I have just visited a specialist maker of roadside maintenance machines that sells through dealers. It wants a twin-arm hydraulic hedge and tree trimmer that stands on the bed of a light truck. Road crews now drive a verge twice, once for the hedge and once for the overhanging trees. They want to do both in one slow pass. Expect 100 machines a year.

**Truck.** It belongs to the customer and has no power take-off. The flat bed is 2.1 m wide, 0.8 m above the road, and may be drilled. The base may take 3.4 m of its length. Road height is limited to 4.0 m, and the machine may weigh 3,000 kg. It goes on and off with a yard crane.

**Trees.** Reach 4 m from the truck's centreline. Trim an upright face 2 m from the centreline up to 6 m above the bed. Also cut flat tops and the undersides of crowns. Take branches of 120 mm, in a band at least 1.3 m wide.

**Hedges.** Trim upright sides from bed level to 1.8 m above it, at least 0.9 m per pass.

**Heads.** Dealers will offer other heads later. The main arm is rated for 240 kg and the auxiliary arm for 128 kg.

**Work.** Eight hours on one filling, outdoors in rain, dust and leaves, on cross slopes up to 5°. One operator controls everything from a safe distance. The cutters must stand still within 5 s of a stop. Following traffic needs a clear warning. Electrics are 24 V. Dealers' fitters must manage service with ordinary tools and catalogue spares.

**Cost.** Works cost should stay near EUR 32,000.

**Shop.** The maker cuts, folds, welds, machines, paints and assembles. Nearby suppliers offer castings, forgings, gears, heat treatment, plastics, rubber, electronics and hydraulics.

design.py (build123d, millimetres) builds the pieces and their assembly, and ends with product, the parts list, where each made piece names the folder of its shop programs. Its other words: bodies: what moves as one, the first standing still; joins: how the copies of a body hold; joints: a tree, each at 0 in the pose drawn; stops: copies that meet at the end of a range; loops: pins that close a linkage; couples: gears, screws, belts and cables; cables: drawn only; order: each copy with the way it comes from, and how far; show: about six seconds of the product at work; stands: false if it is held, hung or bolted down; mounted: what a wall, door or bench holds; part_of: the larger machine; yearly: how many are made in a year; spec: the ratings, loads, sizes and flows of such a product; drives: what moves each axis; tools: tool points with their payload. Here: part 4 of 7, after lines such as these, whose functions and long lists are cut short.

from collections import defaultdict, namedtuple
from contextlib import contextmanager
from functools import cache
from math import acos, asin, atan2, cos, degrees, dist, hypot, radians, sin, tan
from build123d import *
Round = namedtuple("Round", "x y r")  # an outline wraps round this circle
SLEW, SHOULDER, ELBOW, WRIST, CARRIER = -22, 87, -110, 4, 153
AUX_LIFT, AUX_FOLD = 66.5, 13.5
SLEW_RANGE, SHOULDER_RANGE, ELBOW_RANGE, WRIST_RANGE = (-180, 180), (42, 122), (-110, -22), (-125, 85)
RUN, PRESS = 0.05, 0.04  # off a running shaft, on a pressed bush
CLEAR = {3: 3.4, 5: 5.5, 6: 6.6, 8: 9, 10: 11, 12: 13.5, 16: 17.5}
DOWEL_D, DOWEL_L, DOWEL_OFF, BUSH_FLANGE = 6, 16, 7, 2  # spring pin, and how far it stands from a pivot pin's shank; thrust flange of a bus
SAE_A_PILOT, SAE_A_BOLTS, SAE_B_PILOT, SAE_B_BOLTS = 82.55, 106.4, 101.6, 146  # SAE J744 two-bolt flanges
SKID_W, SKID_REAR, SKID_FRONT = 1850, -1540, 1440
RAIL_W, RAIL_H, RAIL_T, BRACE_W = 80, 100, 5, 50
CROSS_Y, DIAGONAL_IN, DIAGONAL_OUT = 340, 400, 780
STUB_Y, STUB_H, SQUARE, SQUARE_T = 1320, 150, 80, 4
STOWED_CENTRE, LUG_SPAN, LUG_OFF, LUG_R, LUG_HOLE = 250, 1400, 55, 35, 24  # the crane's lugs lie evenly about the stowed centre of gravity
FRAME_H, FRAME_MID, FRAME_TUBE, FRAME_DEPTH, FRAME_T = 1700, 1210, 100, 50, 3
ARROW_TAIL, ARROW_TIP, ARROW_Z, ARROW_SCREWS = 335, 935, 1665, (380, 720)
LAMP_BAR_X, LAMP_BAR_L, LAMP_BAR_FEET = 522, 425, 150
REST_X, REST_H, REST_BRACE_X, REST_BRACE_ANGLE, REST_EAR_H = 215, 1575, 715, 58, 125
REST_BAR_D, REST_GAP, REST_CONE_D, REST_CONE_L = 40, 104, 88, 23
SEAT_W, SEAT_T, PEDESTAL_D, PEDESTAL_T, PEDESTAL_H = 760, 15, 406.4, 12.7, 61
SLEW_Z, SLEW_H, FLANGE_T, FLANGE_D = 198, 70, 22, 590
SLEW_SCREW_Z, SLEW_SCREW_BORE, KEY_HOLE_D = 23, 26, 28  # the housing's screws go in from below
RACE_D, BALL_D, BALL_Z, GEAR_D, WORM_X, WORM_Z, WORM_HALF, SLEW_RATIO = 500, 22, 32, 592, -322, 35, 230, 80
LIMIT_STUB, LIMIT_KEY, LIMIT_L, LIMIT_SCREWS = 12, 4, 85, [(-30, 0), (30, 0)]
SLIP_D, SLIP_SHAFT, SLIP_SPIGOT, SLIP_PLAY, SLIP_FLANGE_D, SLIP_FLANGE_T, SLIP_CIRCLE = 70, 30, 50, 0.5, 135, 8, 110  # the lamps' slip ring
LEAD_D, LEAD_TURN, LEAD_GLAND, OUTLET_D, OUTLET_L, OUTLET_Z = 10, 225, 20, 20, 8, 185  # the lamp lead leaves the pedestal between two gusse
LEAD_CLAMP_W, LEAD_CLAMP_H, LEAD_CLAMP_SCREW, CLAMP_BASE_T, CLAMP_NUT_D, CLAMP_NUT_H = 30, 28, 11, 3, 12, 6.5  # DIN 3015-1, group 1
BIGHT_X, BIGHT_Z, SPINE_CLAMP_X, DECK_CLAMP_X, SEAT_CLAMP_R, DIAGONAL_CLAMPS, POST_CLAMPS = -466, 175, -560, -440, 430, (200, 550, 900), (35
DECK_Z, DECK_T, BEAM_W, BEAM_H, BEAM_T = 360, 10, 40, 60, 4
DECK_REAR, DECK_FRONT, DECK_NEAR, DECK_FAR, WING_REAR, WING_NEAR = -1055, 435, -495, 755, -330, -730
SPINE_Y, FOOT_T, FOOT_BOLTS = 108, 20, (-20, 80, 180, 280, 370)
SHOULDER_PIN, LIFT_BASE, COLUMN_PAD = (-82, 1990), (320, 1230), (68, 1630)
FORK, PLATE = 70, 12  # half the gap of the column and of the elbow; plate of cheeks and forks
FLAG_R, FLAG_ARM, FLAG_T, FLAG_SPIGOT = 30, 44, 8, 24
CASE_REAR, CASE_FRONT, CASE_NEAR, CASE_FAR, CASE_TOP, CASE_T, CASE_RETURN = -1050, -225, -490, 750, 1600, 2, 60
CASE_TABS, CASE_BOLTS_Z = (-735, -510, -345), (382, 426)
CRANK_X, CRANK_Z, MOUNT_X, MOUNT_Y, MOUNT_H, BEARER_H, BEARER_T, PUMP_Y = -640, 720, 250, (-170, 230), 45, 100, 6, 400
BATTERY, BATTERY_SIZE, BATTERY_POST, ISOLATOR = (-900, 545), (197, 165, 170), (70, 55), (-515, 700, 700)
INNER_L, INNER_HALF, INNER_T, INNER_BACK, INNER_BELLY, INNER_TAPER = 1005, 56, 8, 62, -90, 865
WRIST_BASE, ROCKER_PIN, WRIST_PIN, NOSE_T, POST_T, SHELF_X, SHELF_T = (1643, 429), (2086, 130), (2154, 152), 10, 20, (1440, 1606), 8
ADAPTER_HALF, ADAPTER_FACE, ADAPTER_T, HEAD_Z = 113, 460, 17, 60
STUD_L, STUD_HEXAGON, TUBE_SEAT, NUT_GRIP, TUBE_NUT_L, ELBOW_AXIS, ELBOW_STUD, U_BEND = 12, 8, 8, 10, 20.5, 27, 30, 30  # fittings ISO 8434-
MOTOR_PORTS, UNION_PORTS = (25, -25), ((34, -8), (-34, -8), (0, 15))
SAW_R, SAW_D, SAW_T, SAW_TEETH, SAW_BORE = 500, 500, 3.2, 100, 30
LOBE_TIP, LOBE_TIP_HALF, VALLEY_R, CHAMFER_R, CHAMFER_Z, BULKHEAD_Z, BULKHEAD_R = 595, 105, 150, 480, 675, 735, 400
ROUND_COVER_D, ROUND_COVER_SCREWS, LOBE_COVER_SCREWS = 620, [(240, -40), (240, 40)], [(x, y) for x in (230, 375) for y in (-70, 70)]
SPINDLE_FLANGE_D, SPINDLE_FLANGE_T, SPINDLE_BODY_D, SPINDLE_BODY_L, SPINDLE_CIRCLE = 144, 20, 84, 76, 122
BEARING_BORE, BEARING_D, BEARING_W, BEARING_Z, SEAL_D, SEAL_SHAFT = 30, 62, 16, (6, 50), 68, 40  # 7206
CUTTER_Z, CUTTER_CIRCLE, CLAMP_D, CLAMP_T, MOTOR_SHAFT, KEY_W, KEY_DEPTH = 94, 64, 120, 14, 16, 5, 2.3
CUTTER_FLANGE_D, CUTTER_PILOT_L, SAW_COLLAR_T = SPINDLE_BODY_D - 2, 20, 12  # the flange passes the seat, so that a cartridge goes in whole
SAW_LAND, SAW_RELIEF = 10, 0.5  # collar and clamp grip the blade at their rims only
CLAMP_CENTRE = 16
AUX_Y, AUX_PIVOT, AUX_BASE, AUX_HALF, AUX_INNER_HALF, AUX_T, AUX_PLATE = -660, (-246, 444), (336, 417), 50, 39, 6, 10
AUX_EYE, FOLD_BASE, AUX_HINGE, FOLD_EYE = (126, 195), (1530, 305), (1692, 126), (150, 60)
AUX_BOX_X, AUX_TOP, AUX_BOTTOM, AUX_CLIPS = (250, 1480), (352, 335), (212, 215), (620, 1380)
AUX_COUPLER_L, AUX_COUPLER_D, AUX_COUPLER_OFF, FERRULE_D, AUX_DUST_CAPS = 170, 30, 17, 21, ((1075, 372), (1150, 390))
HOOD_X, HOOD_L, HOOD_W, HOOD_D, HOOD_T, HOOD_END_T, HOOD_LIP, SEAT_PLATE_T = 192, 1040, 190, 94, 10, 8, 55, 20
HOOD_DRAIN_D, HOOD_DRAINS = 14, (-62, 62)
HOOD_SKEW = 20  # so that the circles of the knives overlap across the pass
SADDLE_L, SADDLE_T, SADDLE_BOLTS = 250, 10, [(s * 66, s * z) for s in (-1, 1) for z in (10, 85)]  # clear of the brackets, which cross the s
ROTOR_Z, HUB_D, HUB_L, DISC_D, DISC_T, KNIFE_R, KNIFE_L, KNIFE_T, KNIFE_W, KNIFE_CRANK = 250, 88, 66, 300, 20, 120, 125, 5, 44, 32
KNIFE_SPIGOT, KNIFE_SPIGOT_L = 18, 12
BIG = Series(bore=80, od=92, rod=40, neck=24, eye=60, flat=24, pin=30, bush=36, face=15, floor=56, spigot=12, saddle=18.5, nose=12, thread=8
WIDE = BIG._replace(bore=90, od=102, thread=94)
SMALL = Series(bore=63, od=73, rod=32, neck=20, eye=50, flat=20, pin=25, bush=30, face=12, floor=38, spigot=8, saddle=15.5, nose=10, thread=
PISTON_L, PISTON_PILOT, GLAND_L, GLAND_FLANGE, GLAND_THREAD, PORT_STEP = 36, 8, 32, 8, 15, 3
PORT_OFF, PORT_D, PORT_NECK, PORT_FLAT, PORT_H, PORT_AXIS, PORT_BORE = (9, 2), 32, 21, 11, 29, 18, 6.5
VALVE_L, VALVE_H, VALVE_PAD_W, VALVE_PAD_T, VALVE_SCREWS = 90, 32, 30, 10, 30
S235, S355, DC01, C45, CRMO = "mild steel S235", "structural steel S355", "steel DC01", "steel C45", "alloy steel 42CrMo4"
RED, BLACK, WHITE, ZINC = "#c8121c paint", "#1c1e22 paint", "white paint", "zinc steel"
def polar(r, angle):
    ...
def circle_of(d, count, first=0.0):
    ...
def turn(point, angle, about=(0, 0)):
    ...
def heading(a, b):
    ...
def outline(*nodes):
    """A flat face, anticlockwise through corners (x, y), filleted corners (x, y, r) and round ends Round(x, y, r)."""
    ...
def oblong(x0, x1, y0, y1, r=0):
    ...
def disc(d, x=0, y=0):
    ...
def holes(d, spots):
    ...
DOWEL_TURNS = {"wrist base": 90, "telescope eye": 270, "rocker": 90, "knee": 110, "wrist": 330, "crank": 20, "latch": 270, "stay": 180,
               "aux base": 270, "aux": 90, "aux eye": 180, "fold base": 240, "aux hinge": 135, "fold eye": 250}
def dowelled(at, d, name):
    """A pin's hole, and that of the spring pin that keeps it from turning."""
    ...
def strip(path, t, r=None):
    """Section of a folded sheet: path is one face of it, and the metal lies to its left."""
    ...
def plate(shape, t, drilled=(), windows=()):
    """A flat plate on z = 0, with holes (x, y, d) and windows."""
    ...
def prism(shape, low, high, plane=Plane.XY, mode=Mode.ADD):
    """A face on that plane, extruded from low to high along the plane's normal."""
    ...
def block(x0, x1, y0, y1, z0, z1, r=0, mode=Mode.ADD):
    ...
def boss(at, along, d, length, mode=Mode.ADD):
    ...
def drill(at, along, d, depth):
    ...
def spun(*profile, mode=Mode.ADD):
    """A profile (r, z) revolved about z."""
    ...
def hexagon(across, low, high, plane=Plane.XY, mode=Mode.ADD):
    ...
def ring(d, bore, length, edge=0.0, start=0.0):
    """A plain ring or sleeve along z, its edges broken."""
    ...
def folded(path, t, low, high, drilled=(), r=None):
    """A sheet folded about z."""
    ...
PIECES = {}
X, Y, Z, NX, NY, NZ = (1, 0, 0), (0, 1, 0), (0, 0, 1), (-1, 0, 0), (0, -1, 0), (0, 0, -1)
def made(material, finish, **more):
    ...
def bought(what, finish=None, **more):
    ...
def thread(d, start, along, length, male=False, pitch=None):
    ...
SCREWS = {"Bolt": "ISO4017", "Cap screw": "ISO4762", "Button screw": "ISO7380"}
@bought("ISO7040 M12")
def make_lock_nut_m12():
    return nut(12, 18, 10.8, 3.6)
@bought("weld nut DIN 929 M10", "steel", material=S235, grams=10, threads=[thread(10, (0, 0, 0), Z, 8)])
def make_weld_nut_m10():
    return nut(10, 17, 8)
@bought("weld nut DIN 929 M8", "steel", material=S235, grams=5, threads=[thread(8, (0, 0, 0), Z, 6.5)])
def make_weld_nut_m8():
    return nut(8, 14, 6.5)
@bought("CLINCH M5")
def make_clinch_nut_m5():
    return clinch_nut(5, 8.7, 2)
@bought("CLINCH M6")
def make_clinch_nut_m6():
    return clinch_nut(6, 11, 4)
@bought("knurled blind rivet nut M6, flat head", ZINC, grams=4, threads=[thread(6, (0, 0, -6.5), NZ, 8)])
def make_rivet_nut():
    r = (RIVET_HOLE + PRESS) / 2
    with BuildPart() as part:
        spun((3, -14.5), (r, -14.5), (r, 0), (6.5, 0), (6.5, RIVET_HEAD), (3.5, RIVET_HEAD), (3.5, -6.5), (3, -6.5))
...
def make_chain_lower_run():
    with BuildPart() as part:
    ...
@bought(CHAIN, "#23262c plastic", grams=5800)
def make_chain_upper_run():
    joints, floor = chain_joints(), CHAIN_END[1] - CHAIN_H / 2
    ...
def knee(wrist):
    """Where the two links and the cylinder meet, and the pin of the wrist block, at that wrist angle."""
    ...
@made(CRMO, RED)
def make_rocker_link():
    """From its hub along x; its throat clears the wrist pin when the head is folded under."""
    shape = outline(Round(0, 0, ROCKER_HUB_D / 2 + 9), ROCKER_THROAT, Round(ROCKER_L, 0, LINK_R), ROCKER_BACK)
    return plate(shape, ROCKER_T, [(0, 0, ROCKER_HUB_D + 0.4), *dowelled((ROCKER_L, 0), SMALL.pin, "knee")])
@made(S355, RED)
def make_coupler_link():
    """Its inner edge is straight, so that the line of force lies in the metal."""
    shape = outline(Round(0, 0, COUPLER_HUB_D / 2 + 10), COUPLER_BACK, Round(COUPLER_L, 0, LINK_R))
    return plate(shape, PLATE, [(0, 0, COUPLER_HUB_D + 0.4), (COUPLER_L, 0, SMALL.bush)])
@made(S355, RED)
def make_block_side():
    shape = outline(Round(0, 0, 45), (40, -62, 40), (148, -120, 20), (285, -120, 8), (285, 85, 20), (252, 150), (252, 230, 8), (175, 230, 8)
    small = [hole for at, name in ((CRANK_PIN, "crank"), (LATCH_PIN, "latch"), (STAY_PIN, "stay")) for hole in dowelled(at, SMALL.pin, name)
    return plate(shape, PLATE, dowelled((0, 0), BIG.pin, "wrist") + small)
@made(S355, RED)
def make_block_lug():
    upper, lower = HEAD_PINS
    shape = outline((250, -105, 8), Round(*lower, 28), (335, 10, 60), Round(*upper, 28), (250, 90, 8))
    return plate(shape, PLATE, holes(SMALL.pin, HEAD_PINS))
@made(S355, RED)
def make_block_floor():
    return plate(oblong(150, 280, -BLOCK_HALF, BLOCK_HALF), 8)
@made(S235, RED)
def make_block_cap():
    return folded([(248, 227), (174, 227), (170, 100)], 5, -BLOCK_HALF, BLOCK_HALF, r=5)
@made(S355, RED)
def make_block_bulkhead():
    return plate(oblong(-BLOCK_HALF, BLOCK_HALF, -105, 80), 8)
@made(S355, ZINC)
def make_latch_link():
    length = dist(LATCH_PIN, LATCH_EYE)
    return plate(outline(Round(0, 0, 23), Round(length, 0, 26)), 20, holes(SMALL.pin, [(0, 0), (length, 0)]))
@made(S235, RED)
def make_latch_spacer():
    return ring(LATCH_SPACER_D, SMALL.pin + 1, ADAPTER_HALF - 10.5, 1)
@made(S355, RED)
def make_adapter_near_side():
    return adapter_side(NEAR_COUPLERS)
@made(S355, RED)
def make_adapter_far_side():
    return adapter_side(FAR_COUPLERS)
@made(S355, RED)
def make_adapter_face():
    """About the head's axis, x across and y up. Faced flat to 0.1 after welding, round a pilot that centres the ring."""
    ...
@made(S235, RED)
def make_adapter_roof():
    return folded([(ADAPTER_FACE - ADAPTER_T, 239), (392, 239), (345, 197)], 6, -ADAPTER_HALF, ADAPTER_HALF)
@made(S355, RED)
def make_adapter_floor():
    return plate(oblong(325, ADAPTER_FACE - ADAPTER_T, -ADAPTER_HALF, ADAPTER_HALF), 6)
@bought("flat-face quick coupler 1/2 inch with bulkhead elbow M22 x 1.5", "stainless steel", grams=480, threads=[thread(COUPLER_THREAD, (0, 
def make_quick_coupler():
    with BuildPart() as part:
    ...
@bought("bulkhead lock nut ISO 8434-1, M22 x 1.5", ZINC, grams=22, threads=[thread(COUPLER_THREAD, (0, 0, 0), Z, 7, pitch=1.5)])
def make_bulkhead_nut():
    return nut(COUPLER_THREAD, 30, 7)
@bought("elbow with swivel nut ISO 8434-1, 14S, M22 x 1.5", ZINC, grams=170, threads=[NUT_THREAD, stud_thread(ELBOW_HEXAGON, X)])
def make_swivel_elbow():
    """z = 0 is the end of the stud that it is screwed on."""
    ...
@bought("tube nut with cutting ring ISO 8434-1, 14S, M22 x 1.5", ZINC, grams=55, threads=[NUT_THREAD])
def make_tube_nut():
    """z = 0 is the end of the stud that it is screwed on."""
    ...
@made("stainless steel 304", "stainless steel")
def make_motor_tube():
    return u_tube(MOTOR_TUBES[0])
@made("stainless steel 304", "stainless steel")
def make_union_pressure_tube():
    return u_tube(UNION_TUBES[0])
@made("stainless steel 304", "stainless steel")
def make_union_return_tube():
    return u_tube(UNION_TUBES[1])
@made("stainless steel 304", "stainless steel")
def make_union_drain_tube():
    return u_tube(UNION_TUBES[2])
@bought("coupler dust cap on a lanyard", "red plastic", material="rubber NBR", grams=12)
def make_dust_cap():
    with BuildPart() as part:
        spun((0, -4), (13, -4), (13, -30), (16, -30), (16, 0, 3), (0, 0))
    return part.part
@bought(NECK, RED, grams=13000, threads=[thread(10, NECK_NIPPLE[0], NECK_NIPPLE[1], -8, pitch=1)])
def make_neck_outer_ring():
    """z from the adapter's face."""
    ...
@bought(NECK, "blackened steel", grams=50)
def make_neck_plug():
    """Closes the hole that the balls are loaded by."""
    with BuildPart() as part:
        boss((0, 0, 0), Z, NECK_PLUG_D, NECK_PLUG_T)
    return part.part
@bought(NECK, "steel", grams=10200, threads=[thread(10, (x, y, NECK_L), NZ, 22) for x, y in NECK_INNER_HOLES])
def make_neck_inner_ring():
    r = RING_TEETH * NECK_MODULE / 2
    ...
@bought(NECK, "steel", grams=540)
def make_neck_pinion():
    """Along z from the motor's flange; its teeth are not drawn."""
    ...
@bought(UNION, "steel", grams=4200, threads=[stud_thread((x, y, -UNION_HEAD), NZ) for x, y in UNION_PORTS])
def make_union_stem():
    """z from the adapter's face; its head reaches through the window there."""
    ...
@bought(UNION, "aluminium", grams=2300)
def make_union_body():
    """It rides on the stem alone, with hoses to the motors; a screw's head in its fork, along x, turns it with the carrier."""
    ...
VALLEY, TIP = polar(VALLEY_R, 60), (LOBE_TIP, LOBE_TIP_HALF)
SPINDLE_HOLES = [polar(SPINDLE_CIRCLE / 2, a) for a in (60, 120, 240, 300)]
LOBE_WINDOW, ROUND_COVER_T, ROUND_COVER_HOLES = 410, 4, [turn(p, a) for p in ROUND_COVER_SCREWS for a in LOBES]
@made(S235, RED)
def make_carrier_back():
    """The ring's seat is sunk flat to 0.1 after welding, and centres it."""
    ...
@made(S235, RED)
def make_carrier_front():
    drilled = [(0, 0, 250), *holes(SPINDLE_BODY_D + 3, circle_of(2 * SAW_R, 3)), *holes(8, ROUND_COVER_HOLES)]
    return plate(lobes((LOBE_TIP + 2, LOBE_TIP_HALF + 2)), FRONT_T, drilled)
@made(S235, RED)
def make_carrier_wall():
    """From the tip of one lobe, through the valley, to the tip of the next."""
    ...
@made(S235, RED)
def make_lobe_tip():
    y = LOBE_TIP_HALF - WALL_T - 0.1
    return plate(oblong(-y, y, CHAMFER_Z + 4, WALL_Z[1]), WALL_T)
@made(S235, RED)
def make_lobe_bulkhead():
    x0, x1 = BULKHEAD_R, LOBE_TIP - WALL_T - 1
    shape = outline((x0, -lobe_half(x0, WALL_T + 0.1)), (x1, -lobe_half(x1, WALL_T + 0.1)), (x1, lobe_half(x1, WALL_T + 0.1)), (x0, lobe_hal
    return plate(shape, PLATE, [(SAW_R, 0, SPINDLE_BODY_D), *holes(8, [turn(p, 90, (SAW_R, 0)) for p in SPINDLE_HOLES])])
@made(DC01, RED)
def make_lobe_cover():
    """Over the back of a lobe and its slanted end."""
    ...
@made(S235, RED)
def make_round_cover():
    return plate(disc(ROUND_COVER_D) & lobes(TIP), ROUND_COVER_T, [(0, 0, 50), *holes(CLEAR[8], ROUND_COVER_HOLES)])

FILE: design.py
@made(S235, RED)
def make_valley_guard():
    """Three of them make the round face up, and keep branches out of the valleys."""
    return plate(disc(ROUND_COVER_D) & outline((*VALLEY, 12), TIP, polar(LOBE_TIP, 60), turn((TIP[0], -TIP[1]), 120)), ROUND_COVER_T)


# ======== Cutter spindles ========

BEARING = "angular contact ball bearing 7206-2RS, 30 x 62 x 16, ground for matching in pairs (UA), sealed and greased for life"
CUTTER_MOTOR = "hydraulic gear motor 11 cm3, 18 MPa, 3000 r/min, SAE A, case drain, full pressure on either port, with a relief valve each way across them"
CUTTER_HOLES_AT = circle_of(CUTTER_CIRCLE, 6)
SEAL_Z, NUT_T, CUTTER_FLANGE_T, MOTOR_L = BEARING_Z[1] + BEARING_W, 9, 14, 96
SPINDLE_TAIL = BEARING_Z[0] - NUT_T - 4


@made(C45, "blackened steel")
def make_spindle_housing():
    b, r, f, rear = (BEARING_D - PRESS / 2) / 2, (SPINDLE_BODY_D - RUN) / 2, SPINDLE_FLANGE_D / 2, -SPINDLE_FLANGE_T
    with BuildPart() as part:
        spun((SAE_A_PILOT / 2, rear + 0.5), (SAE_A_PILOT / 2 + 0.5, rear), (f - 1, rear), (f, rear + 1), (f, -0.5), (f - 0.5, 0), (r, 0), (r, SPINDLE_BODY_L - 1), (r - 1, SPINDLE_BODY_L), (SEAL_D / 2 + 0.5, SPINDLE_BODY_L), (SEAL_D / 2, SPINDLE_BODY_L - 1),
             (SEAL_D / 2, SEAL_Z + 2), (b, SEAL_Z + 2), (b, BEARING_Z[1]), (b - 3, BEARING_Z[1]), (b - 3, BEARING_Z[0] + BEARING_W), (b, BEARING_Z[0] + BEARING_W), (b, rear + 7.5), (b + 0.5, rear + 7), (SAE_A_PILOT / 2, rear + 7))
        for x, y, d in holes(CLEAR[8], SPINDLE_HOLES) + holes(10, MOTOR_EARS):
            drill((x, y, rear), Z, d, SPINDLE_FLANGE_T)
    return part.part


@made(CRMO, "blackened steel", threads=[thread(BEARING_BORE, (0, 0, SPINDLE_TAIL), Z, BEARING_Z[0] - 2 - SPINDLE_TAIL, True, 1.5)])
def make_spindle():
    r, f, under, nose, b = BEARING_BORE / 2, CUTTER_FLANGE_D / 2, CUTTER_Z - CUTTER_FLANGE_T, CUTTER_Z + CUTTER_PILOT_L, MOTOR_SHAFT / 2
    with BuildPart() as part:
        spun((b, SPINDLE_TAIL + 0.5), (b + 0.5, SPINDLE_TAIL), (r - 1, SPINDLE_TAIL), (r, SPINDLE_TAIL + 1), (r, BEARING_Z[0] - 2), (r - 1.1, BEARING_Z[0] - 2), (r - 1.1, BEARING_Z[0] + 1), (r + 0.005, BEARING_Z[0] + 1), (r + 0.005, SEAL_Z), (SEAL_SHAFT / 2 - 1, SEAL_Z), (SEAL_SHAFT / 2, SEAL_Z + 2),
             (SEAL_SHAFT / 2, under), (f - 1, under), (f, under + 1), (f, CUTTER_Z - 0.5), (f - 0.5, CUTTER_Z), ((SAW_BORE - RUN) / 2, CUTTER_Z), ((SAW_BORE - RUN) / 2, nose - 1), (SAW_BORE / 2 - 1, nose), (b, nose))
        block(0, b + KEY_DEPTH, -KEY_W / 2, KEY_W / 2, SPINDLE_TAIL, nose, mode=Mode.SUBTRACT)  # keyway DIN 6885
        for x, y in CUTTER_HOLES_AT:
            drill((x, y, under), Z, 8, CUTTER_FLANGE_T)
    return part.part


SPACER_L = BEARING_Z[1] - BEARING_Z[0] - BEARING_W


def spacer(stock=0):
    return ring(38, BEARING_BORE + 0.2, SPACER_L + 2 * stock, 0.5 + stock, -stock)


@made(C45, "steel")
def make_bearing_spacer():
    """Ground to the measured shoulder of its own housing, 0 to 0.005 longer; the fits then take up the matched pair's 0.03 of end play."""
    return spacer()


@bought(BEARING, "steel", grams=120)
def make_bearing_outer_ring():
    with BuildPart() as part:
        spun((25.5, 0), (BEARING_D / 2, 0), (BEARING_D / 2, BEARING_W), (25.5, BEARING_W), (25.5, 12), (27.5, 8), (25.5, 4))
    return part.part


@bought(BEARING, "steel", grams=80)
def make_bearing_inner_ring():
    with BuildPart() as part:
        spun((BEARING_BORE / 2, 0), (20, 0), (20, 3), (25.4, 4), (27.4, 8), (25.4, 12), (20, 13), (20, BEARING_W), (BEARING_BORE / 2, BEARING_W))
    return part.part


@bought("self-locking shaft nut KMK 6, M30 x 1.5", "steel", grams=50, threads=[thread(BEARING_BORE, (0, 0, 0), Z, NUT_T, pitch=1.5)])
def make_spindle_nut():
    with BuildPart() as part:
        spun((BEARING_BORE / 2, 0), (22.5, 0), (22.5, NUT_T - 2), (19, NUT_T), (BEARING_BORE / 2, NUT_T))
        with PolarLocations(22.5, 4):
            Box(4, 5, 2 * NUT_T, mode=Mode.SUBTRACT)
    return part.part


@bought("radial shaft seal 40 x 68 x 7", "black rubber", material="rubber NBR", grams=20)
def make_spindle_seal():
    with BuildPart() as part:
        spun((SEAL_SHAFT / 2 - SEAL_LIP, 3), (SEAL_SHAFT / 2 + 2, 3), (SEAL_SHAFT / 2 + 3, 5), (SEAL_D / 2 - 2, 5), (SEAL_D / 2 - 2, 0), (SEAL_D / 2, 0), (SEAL_D / 2, 7), (SEAL_SHAFT / 2 + 0.5, 7))
    return part.part


@bought(CUTTER_MOTOR, "aluminium", grams=3600)
def make_cutter_motor():
    with BuildPart() as part:
        prism(motor_flange(), -14, 0)
        boss((0, 0, 0), Z, SAE_A_PILOT - RUN, 6)
        block(-43, 43, -43, 43, 18 - MOTOR_L, -14, 24)
        block(-40, 40, -40, 40, -MOTOR_L, 18 - MOTOR_L, 28)
        for x in (-11, 11):
            hexagon(14, -12, 0, Plane((x, 24, -MOTOR_L)))  # the two valve cartridges
        drill((0, 0, 6), NZ, MOTOR_SHAFT + 0.1, 36)
        drill((0, 0, -30), NZ, 38.1, 30.2)
        for x, y in MOTOR_EARS:
            drill((x, y, 0), NZ, CLEAR[10], 14)
    return part.part


@bought(CUTTER_MOTOR, "steel", grams=350)
def make_cutter_motor_shaft():
    with BuildPart() as part:
        boss((0, 0, -30.1), NZ, 38, 30)
        boss((0, 0, -31), Z, MOTOR_SHAFT - 0.02, 45)
        keyed(MOTOR_SHAFT - 0.02, KEY_W - 0.02, 12, 44)
    return part.part


@bought("carbide-tipped circular saw blade 500 x 3.2 x 30, 100 teeth, 3800 r/min", "#a9aaa2 steel", grams=4500)
def make_saw_blade():
    step, r = 360 / SAW_TEETH, SAW_D / 2
    teeth = [polar(r - back, (k + part) * step) for k in range(SAW_TEETH) for back, part in ((11, 0), (11, 0.25), (3, 0.7), (0, 1.04))]
    expansion = outline(Round(r - 40, 0, 2.5), (r - 34, -0.75), (r, -0.75), (r, 0.75), (r - 34, 0.75))
    damping = strip([(150 + 7 * k, 12 * (-1) ** k) for k in range(6)], 1, 1)
    slots = [Rot(0, 0, 72 * k + first) * slot for k in range(5) for slot, first in ((expansion, step / 4), (damping, 36))]
    return plate(outline(*teeth), SAW_T, [(0, 0, SAW_BORE), *holes(CLEAR[8], CUTTER_HOLES_AT)], slots)


def collar_blank(stock=0):
    b, r, land, low, top, floor = SAW_BORE / 2, CLAMP_D / 2, CLAMP_D / 2 - SAW_LAND, -stock, SAW_COLLAR_T + stock, SAW_COLLAR_T - SAW_RELIEF
    with BuildPart() as part:
        spun((b, 0.5), (b + 0.5 + stock, low), (r - 1 - stock, low), (r, 1), (r, SAW_COLLAR_T - 0.5), (r - 0.5 - stock, top), (land + stock, top), (land - SAW_RELIEF, floor), (b + 0.5, floor), (b, floor - 0.5))
    return part.part


@made(C45, "blackened steel")
def make_saw_collar():
    """Backs the blade, as wide as its clamp; its faces are ground parallel to 0.01."""
    with BuildPart() as part:
        add(collar_blank())
        for x, y in CUTTER_HOLES_AT:
            drill((x, y, 0), Z, CLEAR[8], SAW_COLLAR_T)
    return part.part


@made(C45, "blackened steel")
def make_saw_clamp():
    b, r, land, c = SAW_BORE / 2, CLAMP_D / 2, CLAMP_D / 2 - SAW_LAND, CLAMP_CENTRE / 2
    with BuildPart() as part:
        spun((0, 6), (b, 6), (b, SAW_RELIEF + 0.5), (b + 0.5, SAW_RELIEF), (land - SAW_RELIEF, SAW_RELIEF), (land, 0), (r - 0.5, 0), (r, 0.5), (r, CLAMP_T - 6), (r - 12, CLAMP_T), (c, CLAMP_T), (c, CLAMP_T - 4), (0, CLAMP_T - 4))
        for x, y in CUTTER_HOLES_AT:
            drill((x, y, 0), Z, CLEAR[8], CLAMP_T)
    return part.part


# ======== Auxiliary arm and hedge head ========

AUX_WEB = AUX_HALF - AUX_T
AUX_SLOPE = heading((AUX_BOX_X[0], AUX_TOP[0]), (AUX_BOX_X[1], AUX_TOP[1]))
AUX_TOP_L = dist((AUX_BOX_X[0], AUX_TOP[0]), (AUX_BOX_X[1], AUX_TOP[1]))
HOOD_FRONT = HOOD_X + HOOD_D


@made(S355, RED)
def make_aux_side():
    (x0, x1) = AUX_BOX_X
    return plate(outline((x0 - 20, AUX_BOTTOM[0]), (x1, AUX_BOTTOM[1]), (x1, AUX_TOP[1]), (x0 - 20, AUX_TOP[0])), AUX_T)


@made(S355, RED)
def make_aux_top():
    return plate(oblong(0, AUX_TOP_L - 10, -AUX_WEB, AUX_WEB), AUX_T, [(x - AUX_BOX_X[0], 0, 6) for x in AUX_CLIPS])


@made(S355, RED)
def make_aux_bottom():
    """It starts clear of the cylinder's port, which rises into the heel when the arm is down."""
    return plate(oblong(25, AUX_BOX_X[1] - AUX_BOX_X[0] - 10, -AUX_WEB, AUX_WEB), AUX_T)


@made(S355, RED)
def make_aux_heel():
    shape = outline(Round(0, 0, 52), (183, 173, 40), (238, 206, 60), (392, 208, 4), (396, 354, 4), (141, 354, 20), (-20, 240, 30))
    return plate(shape, AUX_PLATE, dowelled((0, 0), BIG.pin, "aux") + dowelled(AUX_EYE, SMALL.pin, "aux eye"))


@made(S235, RED)
def make_heel_back():
    return folded([(AUX_BOX_X[0] - 21, 347), (143, 347), (-13, 236), (-30, 110)], AUX_T, -AUX_HALF, AUX_HALF)


@made(S355, RED)
def make_aux_tip():
    shape = outline((1400, 222, 8), (1478, 208, 30), Round(*AUX_HINGE, 45), (1590, 345, 20), (1480, 345, 20), (1400, 328, 8))
    return plate(shape, AUX_PLATE, dowelled(AUX_HINGE, SMALL.pin, "aux hinge") + dowelled(FOLD_BASE, SMALL.pin, "fold base"))


AUX_COUPLER_X = (AUX_CLIPS[1] + 15 - AUX_COUPLER_L, AUX_CLIPS[1] + 15)


@bought("flat-face quick coupling 1/2 inch, both halves, with hose ferrules", "stainless steel", grams=520)
def make_hose_coupling():
    r, f, length = AUX_COUPLER_D / 2, FERRULE_D / 2, AUX_COUPLER_L
    with BuildPart() as part:
        spun((0, 0), (f, 0), (f, 50), (r - 2, 50), (r - 2, 70), (r, 72), (r, 108), (r - 2, 110), (r - 2, length - 45), (f, length - 45), (f, length), (0, length))
        for z in (34, length - 45):
            hexagon(24, z, z + 14)
    return part.part


@bought("twin clamp DIN 3015-3, 21 mm", "black plastic", grams=80)
def make_coupling_clamp():
    """Grips the front ferrules of both couplings."""
    with BuildPart() as part:
        block(-15, 15, -2 * AUX_COUPLER_OFF, 2 * AUX_COUPLER_OFF, 0, 2 * AUX_COUPLER_OFF, 3)
        for s in (-1, 1):
            drill((-15, s * AUX_COUPLER_OFF, AUX_COUPLER_OFF), X, FERRULE_D - 2 * PRESS, 30)
        drill((0, 0, 0), Z, CLEAR[6], 2 * AUX_COUPLER_OFF)
    return part.part


@made(S355, RED)
def make_head_bracket():
    back = HOOD_X - SADDLE_T
    shape = outline(Round(0, 0, 42), (74, -86, 40), (back, -108), (back, 108), (105, 92, 60))
    return plate(shape, AUX_PLATE, [(0, 0, SMALL.bush), *dowelled(FOLD_EYE, SMALL.pin, "fold eye")])


@made(S235, RED)
def make_hood_saddle():
    y, back = HOOD_W / 2 + SADDLE_T + 0.5, HOOD_X - SADDLE_T
    return folded([(HOOD_FRONT - 25, y), (back, y), (back, -y), (HOOD_FRONT - 25, -y)], SADDLE_T, -SADDLE_L / 2, SADDLE_L / 2, [((back, v, z), X, CLEAR[10], SADDLE_T) for v, z in SADDLE_BOLTS])


@made(S235, RED)
def make_hood():
    y = HOOD_W / 2
    drilled = [((HOOD_X, 0, s * ROTOR_Z), X, SPINDLE_BODY_D + 3, HOOD_T) for s in (-1, 1)] + [((HOOD_X, v, z), X, 10, HOOD_T) for v, z in SADDLE_BOLTS]
    return folded([(HOOD_FRONT, y), (HOOD_X, y), (HOOD_X, -y), (HOOD_FRONT, -y)], HOOD_T, -HOOD_L / 2, HOOD_L / 2, drilled, 12)


@made(S235, RED)
def make_hood_face():
    y = HOOD_W / 2 + 6
    return plate(oblong(-y - HOOD_LIP + 20, y + 20, -HOOD_L / 2, HOOD_L / 2), HOOD_T, [(0, s * ROTOR_Z, HUB_D + 6) for s in (-1, 1)])


@made(S235, RED)
def make_hood_end():
    """Its two holes lie at the floor of the hood, and drain it."""
    y, drains = HOOD_W / 2 + 3, [(HOOD_X + HOOD_T + HOOD_DRAIN_D / 2, v) for v in HOOD_DRAINS]
    return plate(outline((HOOD_X - 3, -y, 15), (HOOD_FRONT - 8, -y), (HOOD_FRONT - 8, -y - 40, 4), (HOOD_FRONT + 94, -y - 40, 8), (HOOD_FRONT + 94, y + 25, 8), (HOOD_FRONT - 8, y + 25, 4), (HOOD_FRONT - 8, y), (HOOD_X - 3, y, 15)), HOOD_END_T, holes(HOOD_DRAIN_D, drains))


@made(S235, RED)
def make_spindle_seat():
    return plate(oblong(-95, 95, -72, 72, 8), SEAT_PLATE_T, [(0, 0, SPINDLE_BODY_D), *holes(8, SPINDLE_HOLES)])


@made(C45, ZINC)
def make_rotor_hub():
    p, r = SAW_BORE / 2, HUB_D / 2
    with BuildPart() as part:
        spun((p, 0.5), (p + 0.5, 0), (r - 1, 0), (r, 1), (r, HUB_L - 1), (r - 1, HUB_L), (p - RUN / 2, HUB_L), (p - RUN / 2, HUB_L + 7), (p - 1, HUB_L + 8), (0, HUB_L + 8), (0, CUTTER_PILOT_L + 2), (p, CUTTER_PILOT_L + 2))
        for x, y in CUTTER_HOLES_AT:
            drill((x, y, 0), Z, CLEAR[8], HUB_L)
    return part.part


def rotor_disc(d):
    return plate(disc(d), DISC_T, [(0, 0, SAW_BORE), *holes(CLEAR[8], CUTTER_HOLES_AT), *holes(KNIFE_SPIGOT, circle_of(2 * KNIFE_R, 2))])


@made(S355, "#6d665c paint")
def make_rotor_disc():
    """Its rim is milled true to the pilot; with a pair of knives matched by weight it is balanced to ISO 21940 G6.3."""
    return rotor_disc(DISC_D)


KNIFE_PIVOT, KNIFE_EDGE, KNIFE_LAND, KNIFE_BEVEL = 24, 45, 0.5, 25


@made(CRMO, "blackened steel")
def make_knife():
    """Cranked away from the disc; it swings back when it strikes."""
    with BuildPart() as part:
        prism(strip([(-24, 0), (38, 0), (38 + KNIFE_CRANK, KNIFE_CRANK), (KNIFE_L, KNIFE_CRANK)], KNIFE_T, 14), -KNIFE_W / 2, KNIFE_W / 2, Plane.XZ)
        drill((0, 0, 0), Z, KNIFE_PIVOT, KNIFE_T)
        rise = (KNIFE_T - KNIFE_LAND) / tan(radians(KNIFE_BEVEL))
        prism(outline((KNIFE_W / 2, KNIFE_CRANK + KNIFE_LAND), (KNIFE_W / 2, KNIFE_CRANK + KNIFE_T), (KNIFE_W / 2 - rise, KNIFE_CRANK + KNIFE_T)), KNIFE_L - KNIFE_EDGE, KNIFE_L, Plane.YZ, Mode.SUBTRACT)
    return part.part


@made(CRMO, ZINC)
def make_knife_sleeve():
    """Its spigot sits in a reamed hole of the disc, so that a knife comes back to the same place."""
    b, r, p, top = CLEAR[12] / 2, (KNIFE_PIVOT - 0.1) / 2, (KNIFE_SPIGOT - RUN) / 2, KNIFE_T + 0.4
    with BuildPart() as part:
        spun((b, -KNIFE_SPIGOT_L), (p - 0.5, -KNIFE_SPIGOT_L), (p, 1 - KNIFE_SPIGOT_L), (p, 0), (r, 0), (r, top), (r + 5, top), (r + 5, top + 3.1), (r + 4.5, top + 3.6), (b, top + 3.6))
    return part.part


# ======== Where each copy goes, in the order of assembly ========

def swung(at, angle):
    """The frame of a link that is pinned at (x, z) and raised by that angle."""
    return Pos(at[0], 0, at[1]) * Rot(0, -angle, 0)


def facing(at, along, x_dir=None):
    return Location(Plane(at, x_dir=x_dir, z_dir=along))


def side(at=(0, 0), y=0):
    """Stands a plate or pin in the plane of its link, its z toward the viewer."""
    return Pos(at[0], y, at[1]) * Rot(90, 0, 0)


def lying(at, along, up=Z):
    return facing(at, along, Vector(up).cross(Vector(along)))


def point(frame, *at):
    return [round(v, 3) for v in (frame * Pos(*at)).position]


def shift(frame, *by):
    return [round(v, 3) for v in (frame * Pos(*by)).position - frame.position]


def way(frame, along):
    return [round(v, 6) for v in ((frame * Pos(*along)).position - frame.position).normalized()]


SKID = Location()
TURRET = Rot(0, 0, SLEW)
INNER = TURRET * swung(SHOULDER_PIN, SHOULDER)
OUTER = INNER * swung((INNER_L, 0), ELBOW)
BLOCK = OUTER * swung(WRIST_PIN, WRIST)
HEAD = BLOCK * facing((0, 0, HEAD_Z), X, Y)
SAWS = HEAD * Rot(0, 0, CARRIER)
WING = TURRET * Pos(0, AUX_Y, 0)
AUX = WING * swung(AUX_PIVOT, AUX_LIFT)
HEDGE = AUX * swung(AUX_HINGE, AUX_FOLD)
HOOD = HEDGE * Rot(-HOOD_SKEW, 0, 0)
KNEE, CRANK = knee(WRIST)
FLIP = Rot(180, 0, 0)

places, bodies, joins, joints, stops, loops, couples, drives = defaultdict(list), defaultdict(list), [], [], [], [], [], []
benches, links, rams, flows = [[]], [("skid", SKID)], {}, []


@contextmanager
def on(body, frame):
    links.append((body, frame))
    yield
    links.pop()


def way_in(comes, travel):
    """One direction in the frame of the present link, or a list of straight moves."""
    frame = links[-1][1]
    return {"path": [shift(frame, *move) for move in comes]} if isinstance(comes, list) else {"from": way(frame, comes), "travel": travel}


@contextmanager
def group(name, comes, travel):
    """What is put inside is built aside, and then brought in as one."""
    benches.append([])
    yield
    steps = benches.pop()
    benches[-1] += [{"group": name, "steps": steps}, {"put": ["@" + name], **way_in(comes, travel)}]


def put(piece, place=Location(), comes=None, travel=150, body=None, together=False, **joined):
    """One copy. It comes along its own z unless a way in the link's frame is given; joined: weld, press or clamp to other copies."""
    link, frame = links[-1]
    places[piece].append(frame * place)
    copy = f"{piece}-{len(places[piece])}"
    bodies[body or link].append(copy)
    if together:
        benches[-1][-1]["put"].append(copy)
    elif comes == "opened":
        benches[-1].append({"put": [copy], "in_place": "opened"})
    elif benches[-1]:
        benches[-1].append({"put": [copy], **way_in(comes or tuple(way(place, Z)), travel)})
    else:
        benches[-1].append({"put": [copy]})
    for how, others in joined.items():
        joins.extend([copy, other, how] for other in ([others] if isinstance(others, str) else others))
    return copy

def screws(kind, d, length, spots, body=None, comes=None):
    name = f"{kind} M{d}x{length}"
    PIECES[name] = {"bought": f"{SCREWS[kind]} M{d}x{length}"}
    for k, spot in enumerate(spots):
        put(name, spot, comes, length + 15, body=body, together=k > 0)


def on_face(place, spots, z=0):
    return [place * Pos(x, y, z) for x, y in spots]


def plug(piece, tube, place):
    put(piece, place, tuple(way(place, NZ)), 30, weld=tube)


def near(piece, half, **joined):
    return put(piece, side(y=-half), NY, **joined)


def far(piece, half, t, **joined):
    return put(piece, side(y=half + t), Y, **joined)


def bushes(piece, length, owner, place, span):
    for end in (Location(), FLIP):
        put(piece, place * end * Pos(0, 0, span / 2 - length), travel=length + 15, press=owner)


def pin(piece, at, half, name=None, cheek=None, d=SMALL.pin):
    """name, cheek: of a pivot whose pin is dowelled to the near cheek."""
    place = side(at, -half) * Rot(0, 0, DOWEL_TURNS.get(name, 0))
    shaft = put(piece, place, travel=2 * half + 20)
    if name:
        put("Spring pin", place * Pos(d / 2 + DOWEL_OFF, 0, PIN_HEAD - DOWEL_L), travel=25, press=[shaft, cheek + "-1"])
    end = facing((at[0], half + PIN_FLOAT, at[1]), Y)
    put("End washer", end, travel=20)
    screws("Bolt", 8, 16, [end * Pos(0, 0, 4)])


def flag_and_pin(piece, at, half, name, toward=-1):
    place = side(at, toward * half) * Rot(0, 0, FLAG_TURNS[name]) * Rot(90 + 90 * toward, 0, 0)
    with group(name + " pin", (0, toward, 0), 2 * half + 20):
        shaft = put(piece, place * Rot(0, 0, toward * (FLAG_TURNS[name] - GREASE_TURNS[name])))
        put("Pin flag", place, travel=30, weld=shaft)
        put("Grease nipple", place * Pos(0, 0, FLAG_T + 4), travel=20)
    screws("Bolt", 8, 20, [place * Pos(FLAG_ARM, 0, FLAG_T)])


def hinge(name, parent, child, frame, axis=NY, limits=None, now=0, **more):
    limit = {"range": [limits[0] - now, limits[1] - now]} if limits else {}
    joints.append({"name": name, "type": "hinge", "on": parent, "moves": child, "at": point(frame, 0, 0, 0), "axis": way(frame, axis), **limit, **more})


def drive(joint, by, rated, speed, brake=True, peak=None):
    # "brake" is the holding valve of a cylinder, the brake valve of the cutters, or the self-locking worm of the slew
    drives.append({"joint": joint, "by": by, "rated": round(rated), "peak": round(peak or rated * RELIEF), "speed": speed, "brake": brake})


PRESSURE, RELIEF, CUTTER_TORQUE = 18, 1.15, 28  # N/mm2; how far the holding valves are set above it; N m of a cutter motor at that pressure


def valve_seat(ram):
    return facing((*polar(ram.series.od / 2 + VALVE_PAD_T, ram.valve_turn), ram.valve_at), (*polar(1, ram.valve_turn), 0), Z)


def cylinder(name, axis, ram, base, tip, child, comes, speed, pulls=False):
    """A cylinder between two pins of the present link's plane; its ends stop the axis, and the oil that its valve locks behind the piston holds it."""
    s, (parent, plane), title = ram.series, links[-1], name.capitalize()
    size, rod_size = {BIG: ("Big", "Big"), WIDE: ("Wide", "Big"), SMALL: ("Small", "Small")}[s]
    bush = rod_size + " bush"
    frame = plane * swung(base, heading(base, tip) - 90)
    out = dist(base, tip) - ram.closed
    face, front, tube, moving = s.floor + PISTON_L + out, ram_gland(ram), name + " barrel", name + " rod"
    with group(name + " cylinder", comes, 500), on(tube, frame):
        shell = put(title + " barrel")
        end = put(size + " cap", comes=NZ, travel=30, weld=shell)
        lug = facing((0, 0, 0), Y, Z)
        foot = put(f"Eye {ram.base_eye}", lug, NZ, 30, weld=end)
        radial = (*polar(1, ram.port_turn), 0)
        for z, toward in zip(ram_ports(ram), (Z, NZ)):
            put("Ram port", facing((*polar(s.od / 2, ram.port_turn), z), radial, toward), travel=30, weld=shell)
        pad = valve_seat(ram)
        put("Valve pad", pad * Pos(0, 0, -VALVE_PAD_T), travel=30, weld=shell)
        bushes(bush, BUSH_L[s.pin], foot, lug, ram.base_eye)
        with group(name + " rod set", Z, ram.stroke + ram.stop + 100), on(moving, frame):
            bar = put(title + " rod", Pos(0, 0, face))
            lug = facing((0, 0, ram.closed + out), Y, NZ)
            bushes(bush, BUSH_L[s.pin], put(f"Eye {ram.rod_eye}", lug, Z, 30, weld=bar), lug, ram.rod_eye)
            with group(name + " gland set", NZ, ram.stroke + ram.stop + 100), on(tube, frame * Pos(0, 0, front)):
                head = put(size + " gland")
                put(rod_size + " rod seal", Pos(0, 0, sum(ROD_SEAL_GROOVE) / 2), "opened")
                put(rod_size + " wiper", Pos(0, 0, WIPER_GROOVE[0] + 0.05), "opened")
                put(size + " backup ring", Pos(0, 0, GLAND_GROOVE[1] - BACKUP_T), "opened")
                put(size + " gland seal", Pos(0, 0, (sum(GLAND_GROOVE) - BACKUP_T) / 2), "opened")
            sleeve = put(title + " stop tube", Pos(0, 0, face), NZ, ram.stop + 50) if ram.stop else None
            put(rod_size + " neck seal", Pos(0, 0, face + sum(NECK_GROOVE) / 2), "opened")
            plunger = put(size + " piston", Pos(0, 0, face), NZ, 50)
            put("Piston lock screw", facing((0, s.neck / 2 + LOCK_SCREW_L, face + LOCK_SCREW_Z), Y), travel=40)
            put(size + " piston seal", Pos(0, 0, face + sum(SEAL_GROOVE) / 2), "opened")
            put(size + " guide ring", Pos(0, 0, face + GUIDE_GROOVE[0] + 0.1), "opened")
        put("Holding valve", pad, travel=30)
        screws("Cap screw", 6, 40, on_face(pad, [(-VALVE_SCREWS, 0), (VALVE_SCREWS, 0)], VALVE_H))
    hinge(name + " trunnion", parent, tube, frame)
    joints.append({"name": name + " stroke", "type": "slide", "on": tube, "moves": moving, "at": point(frame, 0, 0, front), "axis": way(frame, Z), "range": [-out, ram.stroke - out]})
    moved = next(joint for joint in joints if joint["name"] == axis)
    for at, angle, between in zip(joints[-1]["range"], moved["range"][::-1 if pulls else 1], ([plunger, end], [sleeve or plunger, head])):
        stops.extend([{"joint": name + " stroke", "at": at, "between": between}, {"joint": axis, "at": angle, "between": between}])
    loops.append({"between": [moving, child], "at": point(plane, tip[0], 0, tip[1]), "axis": way(plane, NY)})
    rams[name] = ram, frame
    for z, toward in zip(ram_ports(ram), (1, -1)):
        mouth, chamber = (*polar(s.od / 2 + PORT_AXIS, ram.port_turn), z + (PORT_FLAT - 2) * toward), (*polar(s.bore / 2 + 1, ram.port_turn), z)
        flows.append({"of": "oil", "bar": 10 * PRESSURE, "in": point(frame, *mouth), "out": point(frame, *chamber), "bore": 6})
    drive(name + " stroke", [shell, plunger], PRESSURE * 0.785 * (s.bore**2 - pulls * s.rod**2), speed)


def spindle(name, place, in_series):
    """Cartridge, spindle and motor on a seat of the present link. Motors in series share the pressure; one alone in the cut takes it all."""
    parent, frame = links[-1][0], links[-1][1] * place
    with on(parent, frame):
        with group(name + " cartridge", NZ, 260):
            shell = put("Spindle housing")
            put("Bearing outer ring", Pos(0, 0, BEARING_Z[0]), NZ, 50, press=shell)
            rear = put("Bearing inner ring", Pos(0, 0, BEARING_Z[0]), body=name, together=True)
            put("Bearing spacer", Pos(0, 0, BEARING_Z[0] + BEARING_W), travel=70, body=name)
            put("Bearing outer ring", Pos(0, 0, BEARING_Z[1]), travel=50, press=shell)
            fore = put("Bearing inner ring", Pos(0, 0, BEARING_Z[1]), body=name, together=True)
            put("Spindle seal", Pos(0, 0, SEAL_Z + 2), travel=30, press=shell)
            put("Spindle", body=name, press=[rear, fore])  # the rear inner ring stands on the press's anvil
            put("Spindle nut", Pos(0, 0, BEARING_Z[0]) * FLIP, travel=50, body=name)
        back = FLIP * Pos(0, 0, SPINDLE_FLANGE_T)
        screws("Cap screw", 8, 30, on_face(back, SPINDLE_HOLES))
        case = put("Cutter motor", Pos(0, 0, -SPINDLE_FLANGE_T), NZ, 240)
        shaft = put("Cutter motor shaft", Pos(0, 0, -SPINDLE_FLANGE_T), body=name, together=True)
        screws("Cap screw", 10, 30, on_face(back, MOTOR_EARS, 14))
    hinge(name, parent, name, frame, Z)
    drive(name, [case, shaft], CUTTER_TORQUE / in_series, 18000, peak=CUTTER_TORQUE)
    return frame


def orbital_motor(place, rotor, travel):
    by = [put("Orbital motor", place, tuple(way(place, NZ)), travel), put("Orbital shaft", place, body=rotor, together=True)]
    screws("Cap screw", 10, 30, on_face(place * FLIP, MOTOR_EARS, 14))
    return by


def lay_lamp(piece, rail, place, spots, grip):
    for spot in on_face(place, spots):
        put("Rivet nut", spot, travel=25, crimp=rail)  # upset behind the wall
    put(piece, place)
    screws("Cap screw", 6, grip + 13, on_face(place, spots, grip))


# The lamp lead's clamps, each with x along the way from the control box to the lamps
LEAD_OUT = Rot(0, 0, LEAD_TURN)
LEFT_DIAGONAL = Pos(-DIAGONAL_IN, -CROSS_Y - RAIL_W / 2, RAIL_H / 2) * Rot(0, 0, heading((DIAGONAL_OUT, REAR_BAY), (DIAGONAL_IN, 0)))
PEDESTAL_GLAND = LEAD_OUT * facing((PEDESTAL_D / 2, 0, RAIL_H + SEAT_T + PEDESTAL_H / 2), X, Z)
DECK_CLAMPS = [facing((BIGHT_X, DECK_NEAR + EDGE, UNDER_Z + BEAM_H / 2), NY, NZ), facing((SPINE_CLAMP_X, -SPINE_Y, UNDER_Z), NZ, Y), facing((DECK_CLAMP_X, 0, DECK_Z - DECK_T), NZ, X)]
SKID_CLAMPS = [LEAD_OUT * Pos(SEAT_CLAMP_R, 0, RAIL_H + SEAT_T), *[LEFT_DIAGONAL * facing((x, -BRACE_W / 2, 0), NY, X) for x in DIAGONAL_CLAMPS],
               *[facing(((FRAME_TUBE - SKID_W) / 2, SKID_REAR + FRAME_DEPTH, z), Y, Z) for z in POST_CLAMPS]]


def clamp_bases(spots, owners):
    for spot, owner in zip(spots, owners):
        put("Clamp base", spot, travel=20, weld=owner)


def cable_clamps(spots):
    for spot in spots:
        put("Cable clamp", spot, travel=20)
        screws("Bolt", 6, 30, [spot * Pos(0, LEAD_CLAMP_SCREW, CLAMP_BASE_T + LEAD_CLAMP_H)])


def lay_skid():
    z, rear_y, inner = RAIL_H / 2, SKID_REAR + RAIL_W / 2, RAIL_X - RAIL_W / 2
    rear = put("End beam", lying((-SKID_W / 2, rear_y, z), X))
    rails = [put("Side rail", lying((s * RAIL_X, SKID_REAR + RAIL_W, z), Y), Z, weld=rear) for s in (-1, 1)]
    front = put("End beam", lying((-SKID_W / 2, REST_Y, z), X), Z, weld=rails)
    for beam, y in ((rear, rear_y), (front, REST_Y)):
        for s in (-1, 1):
            plug("Rail cap", beam, lying((s * SKID_W / 2, y, z), (-s, 0, 0)))
    cross = [put("Cross member", lying((-inner, s * CROSS_Y, z), X), Z, weld=rails) for s in (-1, 1)]
    seats = [put("Seat member", lying((s * CROSS_Y, RAIL_W / 2 - CROSS_Y, z), Y), Z, weld=cross) for s in (-1, 1)]
    for k, name, bay, ends in ((-1, "Rear", REAR_BAY, [cross[0], rear]), (1, "Front", FRONT_BAY, [cross[1], front])):
        start = k * (CROSS_Y + RAIL_W / 2)
        put(name + " stringer", lying((0, start, z), (0, k, 0)), Z, weld=ends)
        for s in (-1, 1):
            put(name + " diagonal", lying((s * DIAGONAL_IN, start, z), (s * (DIAGONAL_OUT - DIAGONAL_IN), k * bay, 0), (0, 0, -s * k)), Z, weld=ends)
    for s, rail in zip((-1, 1), rails):
        for k in (-1, 1):
            put("Corner socket", Pos(s * RAIL_X, k * (STUB_Y - 20 * (k > 0)), RAIL_H), weld=rail)
            put("Lifting lug", Pos(s * inner, STOWED_CENTRE + k * LUG_SPAN / 2, 0) * Rot(0, 0, 90 + 90 * s) * side(y=SEAT_T / 2), Z, weld=rail)
    seat = put("Seat plate", Pos(0, 0, RAIL_H), weld=cross + seats)
    neck = put("Pedestal ring", Pos(0, 0, RAIL_H + SEAT_T), weld=seat)
    ribs = [put("Pedestal gusset", Rot(0, 0, 22.5 + 45 * k) * side((0, RAIL_H + SEAT_T), PLATE / 2), Z, weld=[seat, neck]) for k in range(8)]
    put("Pedestal flange", Pos(0, 0, SLEW_Z - FLANGE_T), weld=[neck, *ribs])
    posts = [put("Warning post", Pos(s * (SKID_W - FRAME_TUBE) / 2, FRAME_Y, RAIL_H) * Rot(0, 0, 180), weld=rear) for s in (-1, 1)]
    for s, post in zip((-1, 1), posts):
        plug("Post cap", post, Pos(s * (SKID_W - FRAME_TUBE) / 2, FRAME_Y, FRAME_H) * FLIP)
    middle = put("Middle rail", lying((-FRAME_SPAN / 2, FRAME_Y, FRAME_MID), X), NY, weld=posts)
    top = put("Top rail", lying((-FRAME_SPAN / 2, FRAME_Y, FRAME_H - FRAME_TUBE / 2), X), NY, weld=posts)
    legs = [put("Rest post", Pos(s * REST_X, REST_Y, RAIL_H), weld=front) for s in (-1, 1)]
    c, n = polar(1, REST_BRACE_ANGLE)
    for s, leg in zip((-1, 1), legs):
        put("Rest brace", facing((s * REST_BRACE_X, REST_Y, RAIL_H), (-s * c, 0, n), (s * n, 0, c)), Y, weld=[front, leg])
    beam = put("Rest beam", lying((-REST_BEAM_L / 2, REST_Y, REST_H + SQUARE / 2), X), Z, weld=legs)
    for s in (-1, 1):
        plug("Rest cap", beam, lying((s * REST_BEAM_L / 2, REST_Y, REST_H + SQUARE / 2), (-s, 0, 0)))
    across = lambda s, x, z: facing((s * x, REST_Y, REST_H + SQUARE + z), (s, 0, 0), (0, s, 0))
    with group("rest saddle", Z, 150):
        bar, ears = put("Rest bar", across(1, 0, REST_EAR_H)), []
        for s in (-1, 1):
            cone = put("Rest cone", across(s, REST_GAP / 2, REST_EAR_H), weld=bar)
            ears.append(put("Rest ear", across(s, REST_GAP / 2 + REST_CONE_L, 0), weld=[bar, cone]))
    joins.extend([ear, beam, "weld"] for ear in ears)
    clamp_bases(SKID_CLAMPS, [seat] + ["Rear diagonal-1"] * len(DIAGONAL_CLAMPS) + posts[:1] * len(POST_CLAMPS))
    put("Cable gland", PEDESTAL_GLAND, travel=150)
    for s in (-1, 1):
        lay_lamp("Arrow lamp", top, side((0, ARROW_Z), SKID_REAR) * Rot(0, 0, 90 - 90 * s), [(x, 0) for x in ARROW_SCREWS], 12)
        lay_lamp("Lamp bar", middle, Pos(s * LAMP_BAR_X, FRAME_Y, FRAME_MID + FRAME_TUBE / 2), [(-LAMP_BAR_FEET, 12), (LAMP_BAR_FEET, 12)], 7)


WORM = facing((WORM_X, WORM_HALF, SLEW_Z + WORM_Z), NY, X)
SLEW_STUDS = [WORM * Pos(0, y, -ORBITAL_L - STUD_HEXAGON - STUD_L) * FLIP for y in MOTOR_PORTS]


def lay_slew():
    """Screwed under the deck, before that is lowered on the pedestal."""
    level = Pos(0, 0, SLEW_Z)
    put("Slew housing", level, NZ)
    put("Slew balls", level, together=True)
    worm = put("Slew worm", WORM, body="slew worm", together=True)
    with on("skid", SKID):
        gear = put("Slew gear ring", level, together=True)
    screws("Cap screw", 16, 70, on_face(level * Pos(0, 0, SLEW_SCREW_Z) * FLIP, HOUSING_HOLES))
    drive("slew", orbital_motor(WORM, "slew worm", 150), 7000, 9)
    for stud in SLEW_STUDS:
        put("Tube nut", stud, travel=30)  # on the standpipe of a hose
    limit = WORM * Pos(0, 0, 2 * WORM_HALF)
    put("Slew limit", limit, travel=40)
    put("Slew limit shaft", limit, body="slew worm", together=True)
    screws("Cap screw", 6, 16, on_face(limit, LIMIT_SCREWS, 8))
    hinge("slew", "skid", "turret", TURRET, Z, SLEW_RANGE, SLEW)
    hinge("slew worm", "turret", "slew worm", TURRET * WORM, Z)
    couples.append({"follows": "slew worm", "drive": "slew", "ratio": SLEW_RATIO, "between": [worm, gear], "unit": True})


def lay_slip_ring():
    """From below, through the seat plate, with its leads threaded ahead of it; it comes out the same way."""
    put("Slip ring rotor", comes=NZ, travel=220)
    with on("skid", SKID):
        put("Slip ring stator", LEAD_OUT, together=True)
    screws("Cap screw", 8, 20, [Pos(x, y, SLIP_SEAT - SLIP_FLANGE_T) * FLIP for x, y in SLIP_HOLES])
    cable_clamps(DECK_CLAMPS)
    with on("skid", SKID):
        cable_clamps(SKID_CLAMPS)


def lay_deck():
    z, x0, x1, half = UNDER_Z + BEAM_H / 2, DECK_REAR + EDGE, DECK_FRONT - EDGE, BEAM_W / 2
    with group("deck", Z, 2000):
        deck = put("Deck plate", Pos(0, 0, DECK_Z - DECK_T))
        front = put("Deck front beam", lying((x1 - half, WING_NEAR + EDGE, z), Y), NZ, weld=deck)
        sides = [put("Deck side beam", lying((x0, y, z), X), NZ, weld=[deck, front]) for y in (DECK_NEAR + EDGE + half, DECK_FAR - EDGE - half)]
        rear = put("Deck cross beam", lying((x0 + half, DECK_NEAR + EDGE + BEAM_W, z), Y), NZ, weld=[deck, *sides])
        wing = put("Deck wing beam", lying((WING_REAR + EDGE, WING_NEAR + EDGE + half, z), X), NZ, weld=[deck, front])
        put("Deck wing end", lying((WING_REAR + EDGE + half, WING_NEAR + EDGE + BEAM_W, z), Y), NZ, weld=[deck, wing, sides[0]])
        for beam, y in zip([*sides, wing], (DECK_NEAR + EDGE + half, DECK_FAR - EDGE - half, WING_NEAR + EDGE + half)):
            plug("Beam cap", beam, lying((WING_REAR + EDGE if beam is wing else x0, y, z), X))
        for y, inward in ((WING_NEAR + EDGE, Y), (DECK_FAR - EDGE, NY)):
            plug("Beam cap", front, lying((x1 - half, y, z), inward))
        spines = [put("Deck spine", lying((x0 + BEAM_W, s * SPINE_Y, z), X), NZ, weld=[deck, front, rear]) for s in (-1, 1)]
        put("Turntable", Pos(0, 0, UNDER_Z) * FLIP, NZ, weld=spines)
        clamp_bases(DECK_CLAMPS, [sides[0], spines[0], deck])
        for s in (-1, 1):
            put("Engine bearer", lying((CRANK_X + s * MOUNT_X, BEARER_Y[0], DECK_Z + BEARER_H / 2), Y), Z, weld=deck)
        for y in (CASE_NEAR + CASE_T + DECK_T, CASE_FAR - CASE_T):
            for x in CASE_TABS:
                put("Housing tab", side((x, DECK_Z), y), Z, weld=deck)
        put("Isolator post", side((ISOLATOR[0], DECK_Z), ISOLATOR[1]), Z, weld=deck)
        for angle, along, out in ((0, 0, BATTERY_SIZE[1]), (90, 95, BATTERY_SIZE[0] / 2), (180, 0, BATTERY_SIZE[1]), (270, 95, BATTERY_SIZE[0] / 2)):
            put("Battery stop", Pos(*BATTERY, DECK_Z) * Rot(0, 0, angle) * Pos(along, out + BATTERY_PLAY, 0), weld=deck)
        with on("turret", WING):
            cheeks = [put("Aux bracket", side(y=y), Z, weld=deck) for y in (-AUX_INNER_HALF, AUX_INNER_HALF + AUX_PLATE)]
            put("Aux bracket end", facing((380, 0, DECK_Z), X, Y), Z, weld=cheeks)
            bushes("Big bush", BUSH_L[BIG.pin], put("Aux boss", side(AUX_PIVOT), weld=cheeks), side(AUX_PIVOT), 2 * AUX_HALF - 1)
        lay_slew()
    with on("skid", SKID):
        screws("Bolt", 16, 50, on_face(Pos(0, 0, SLEW_Z - FLANGE_T) * FLIP, RING_HOLES))
    lay_slip_ring()
    with group("column", Z, 1500):
        foot = put("Column foot", Pos(0, 0, DECK_Z))
        first = near("Column side", FORK, weld=foot)
        web = put("Column front", side(), Y, 200, weld=first)
        far("Column side", FORK, PLATE, weld=[foot, web, put("Column back", side(), Y, 200, weld=[foot, first, web])])
        put("Weld pad", side(COLUMN_PAD, -FORK - PLATE) * Rot(0, 0, 42), weld=first)
    screws("Bolt", 16, 55, [Pos(x, s * SPINE_Y, COLUMN_Z) for x in FOOT_BOLTS for s in (-1, 1)])
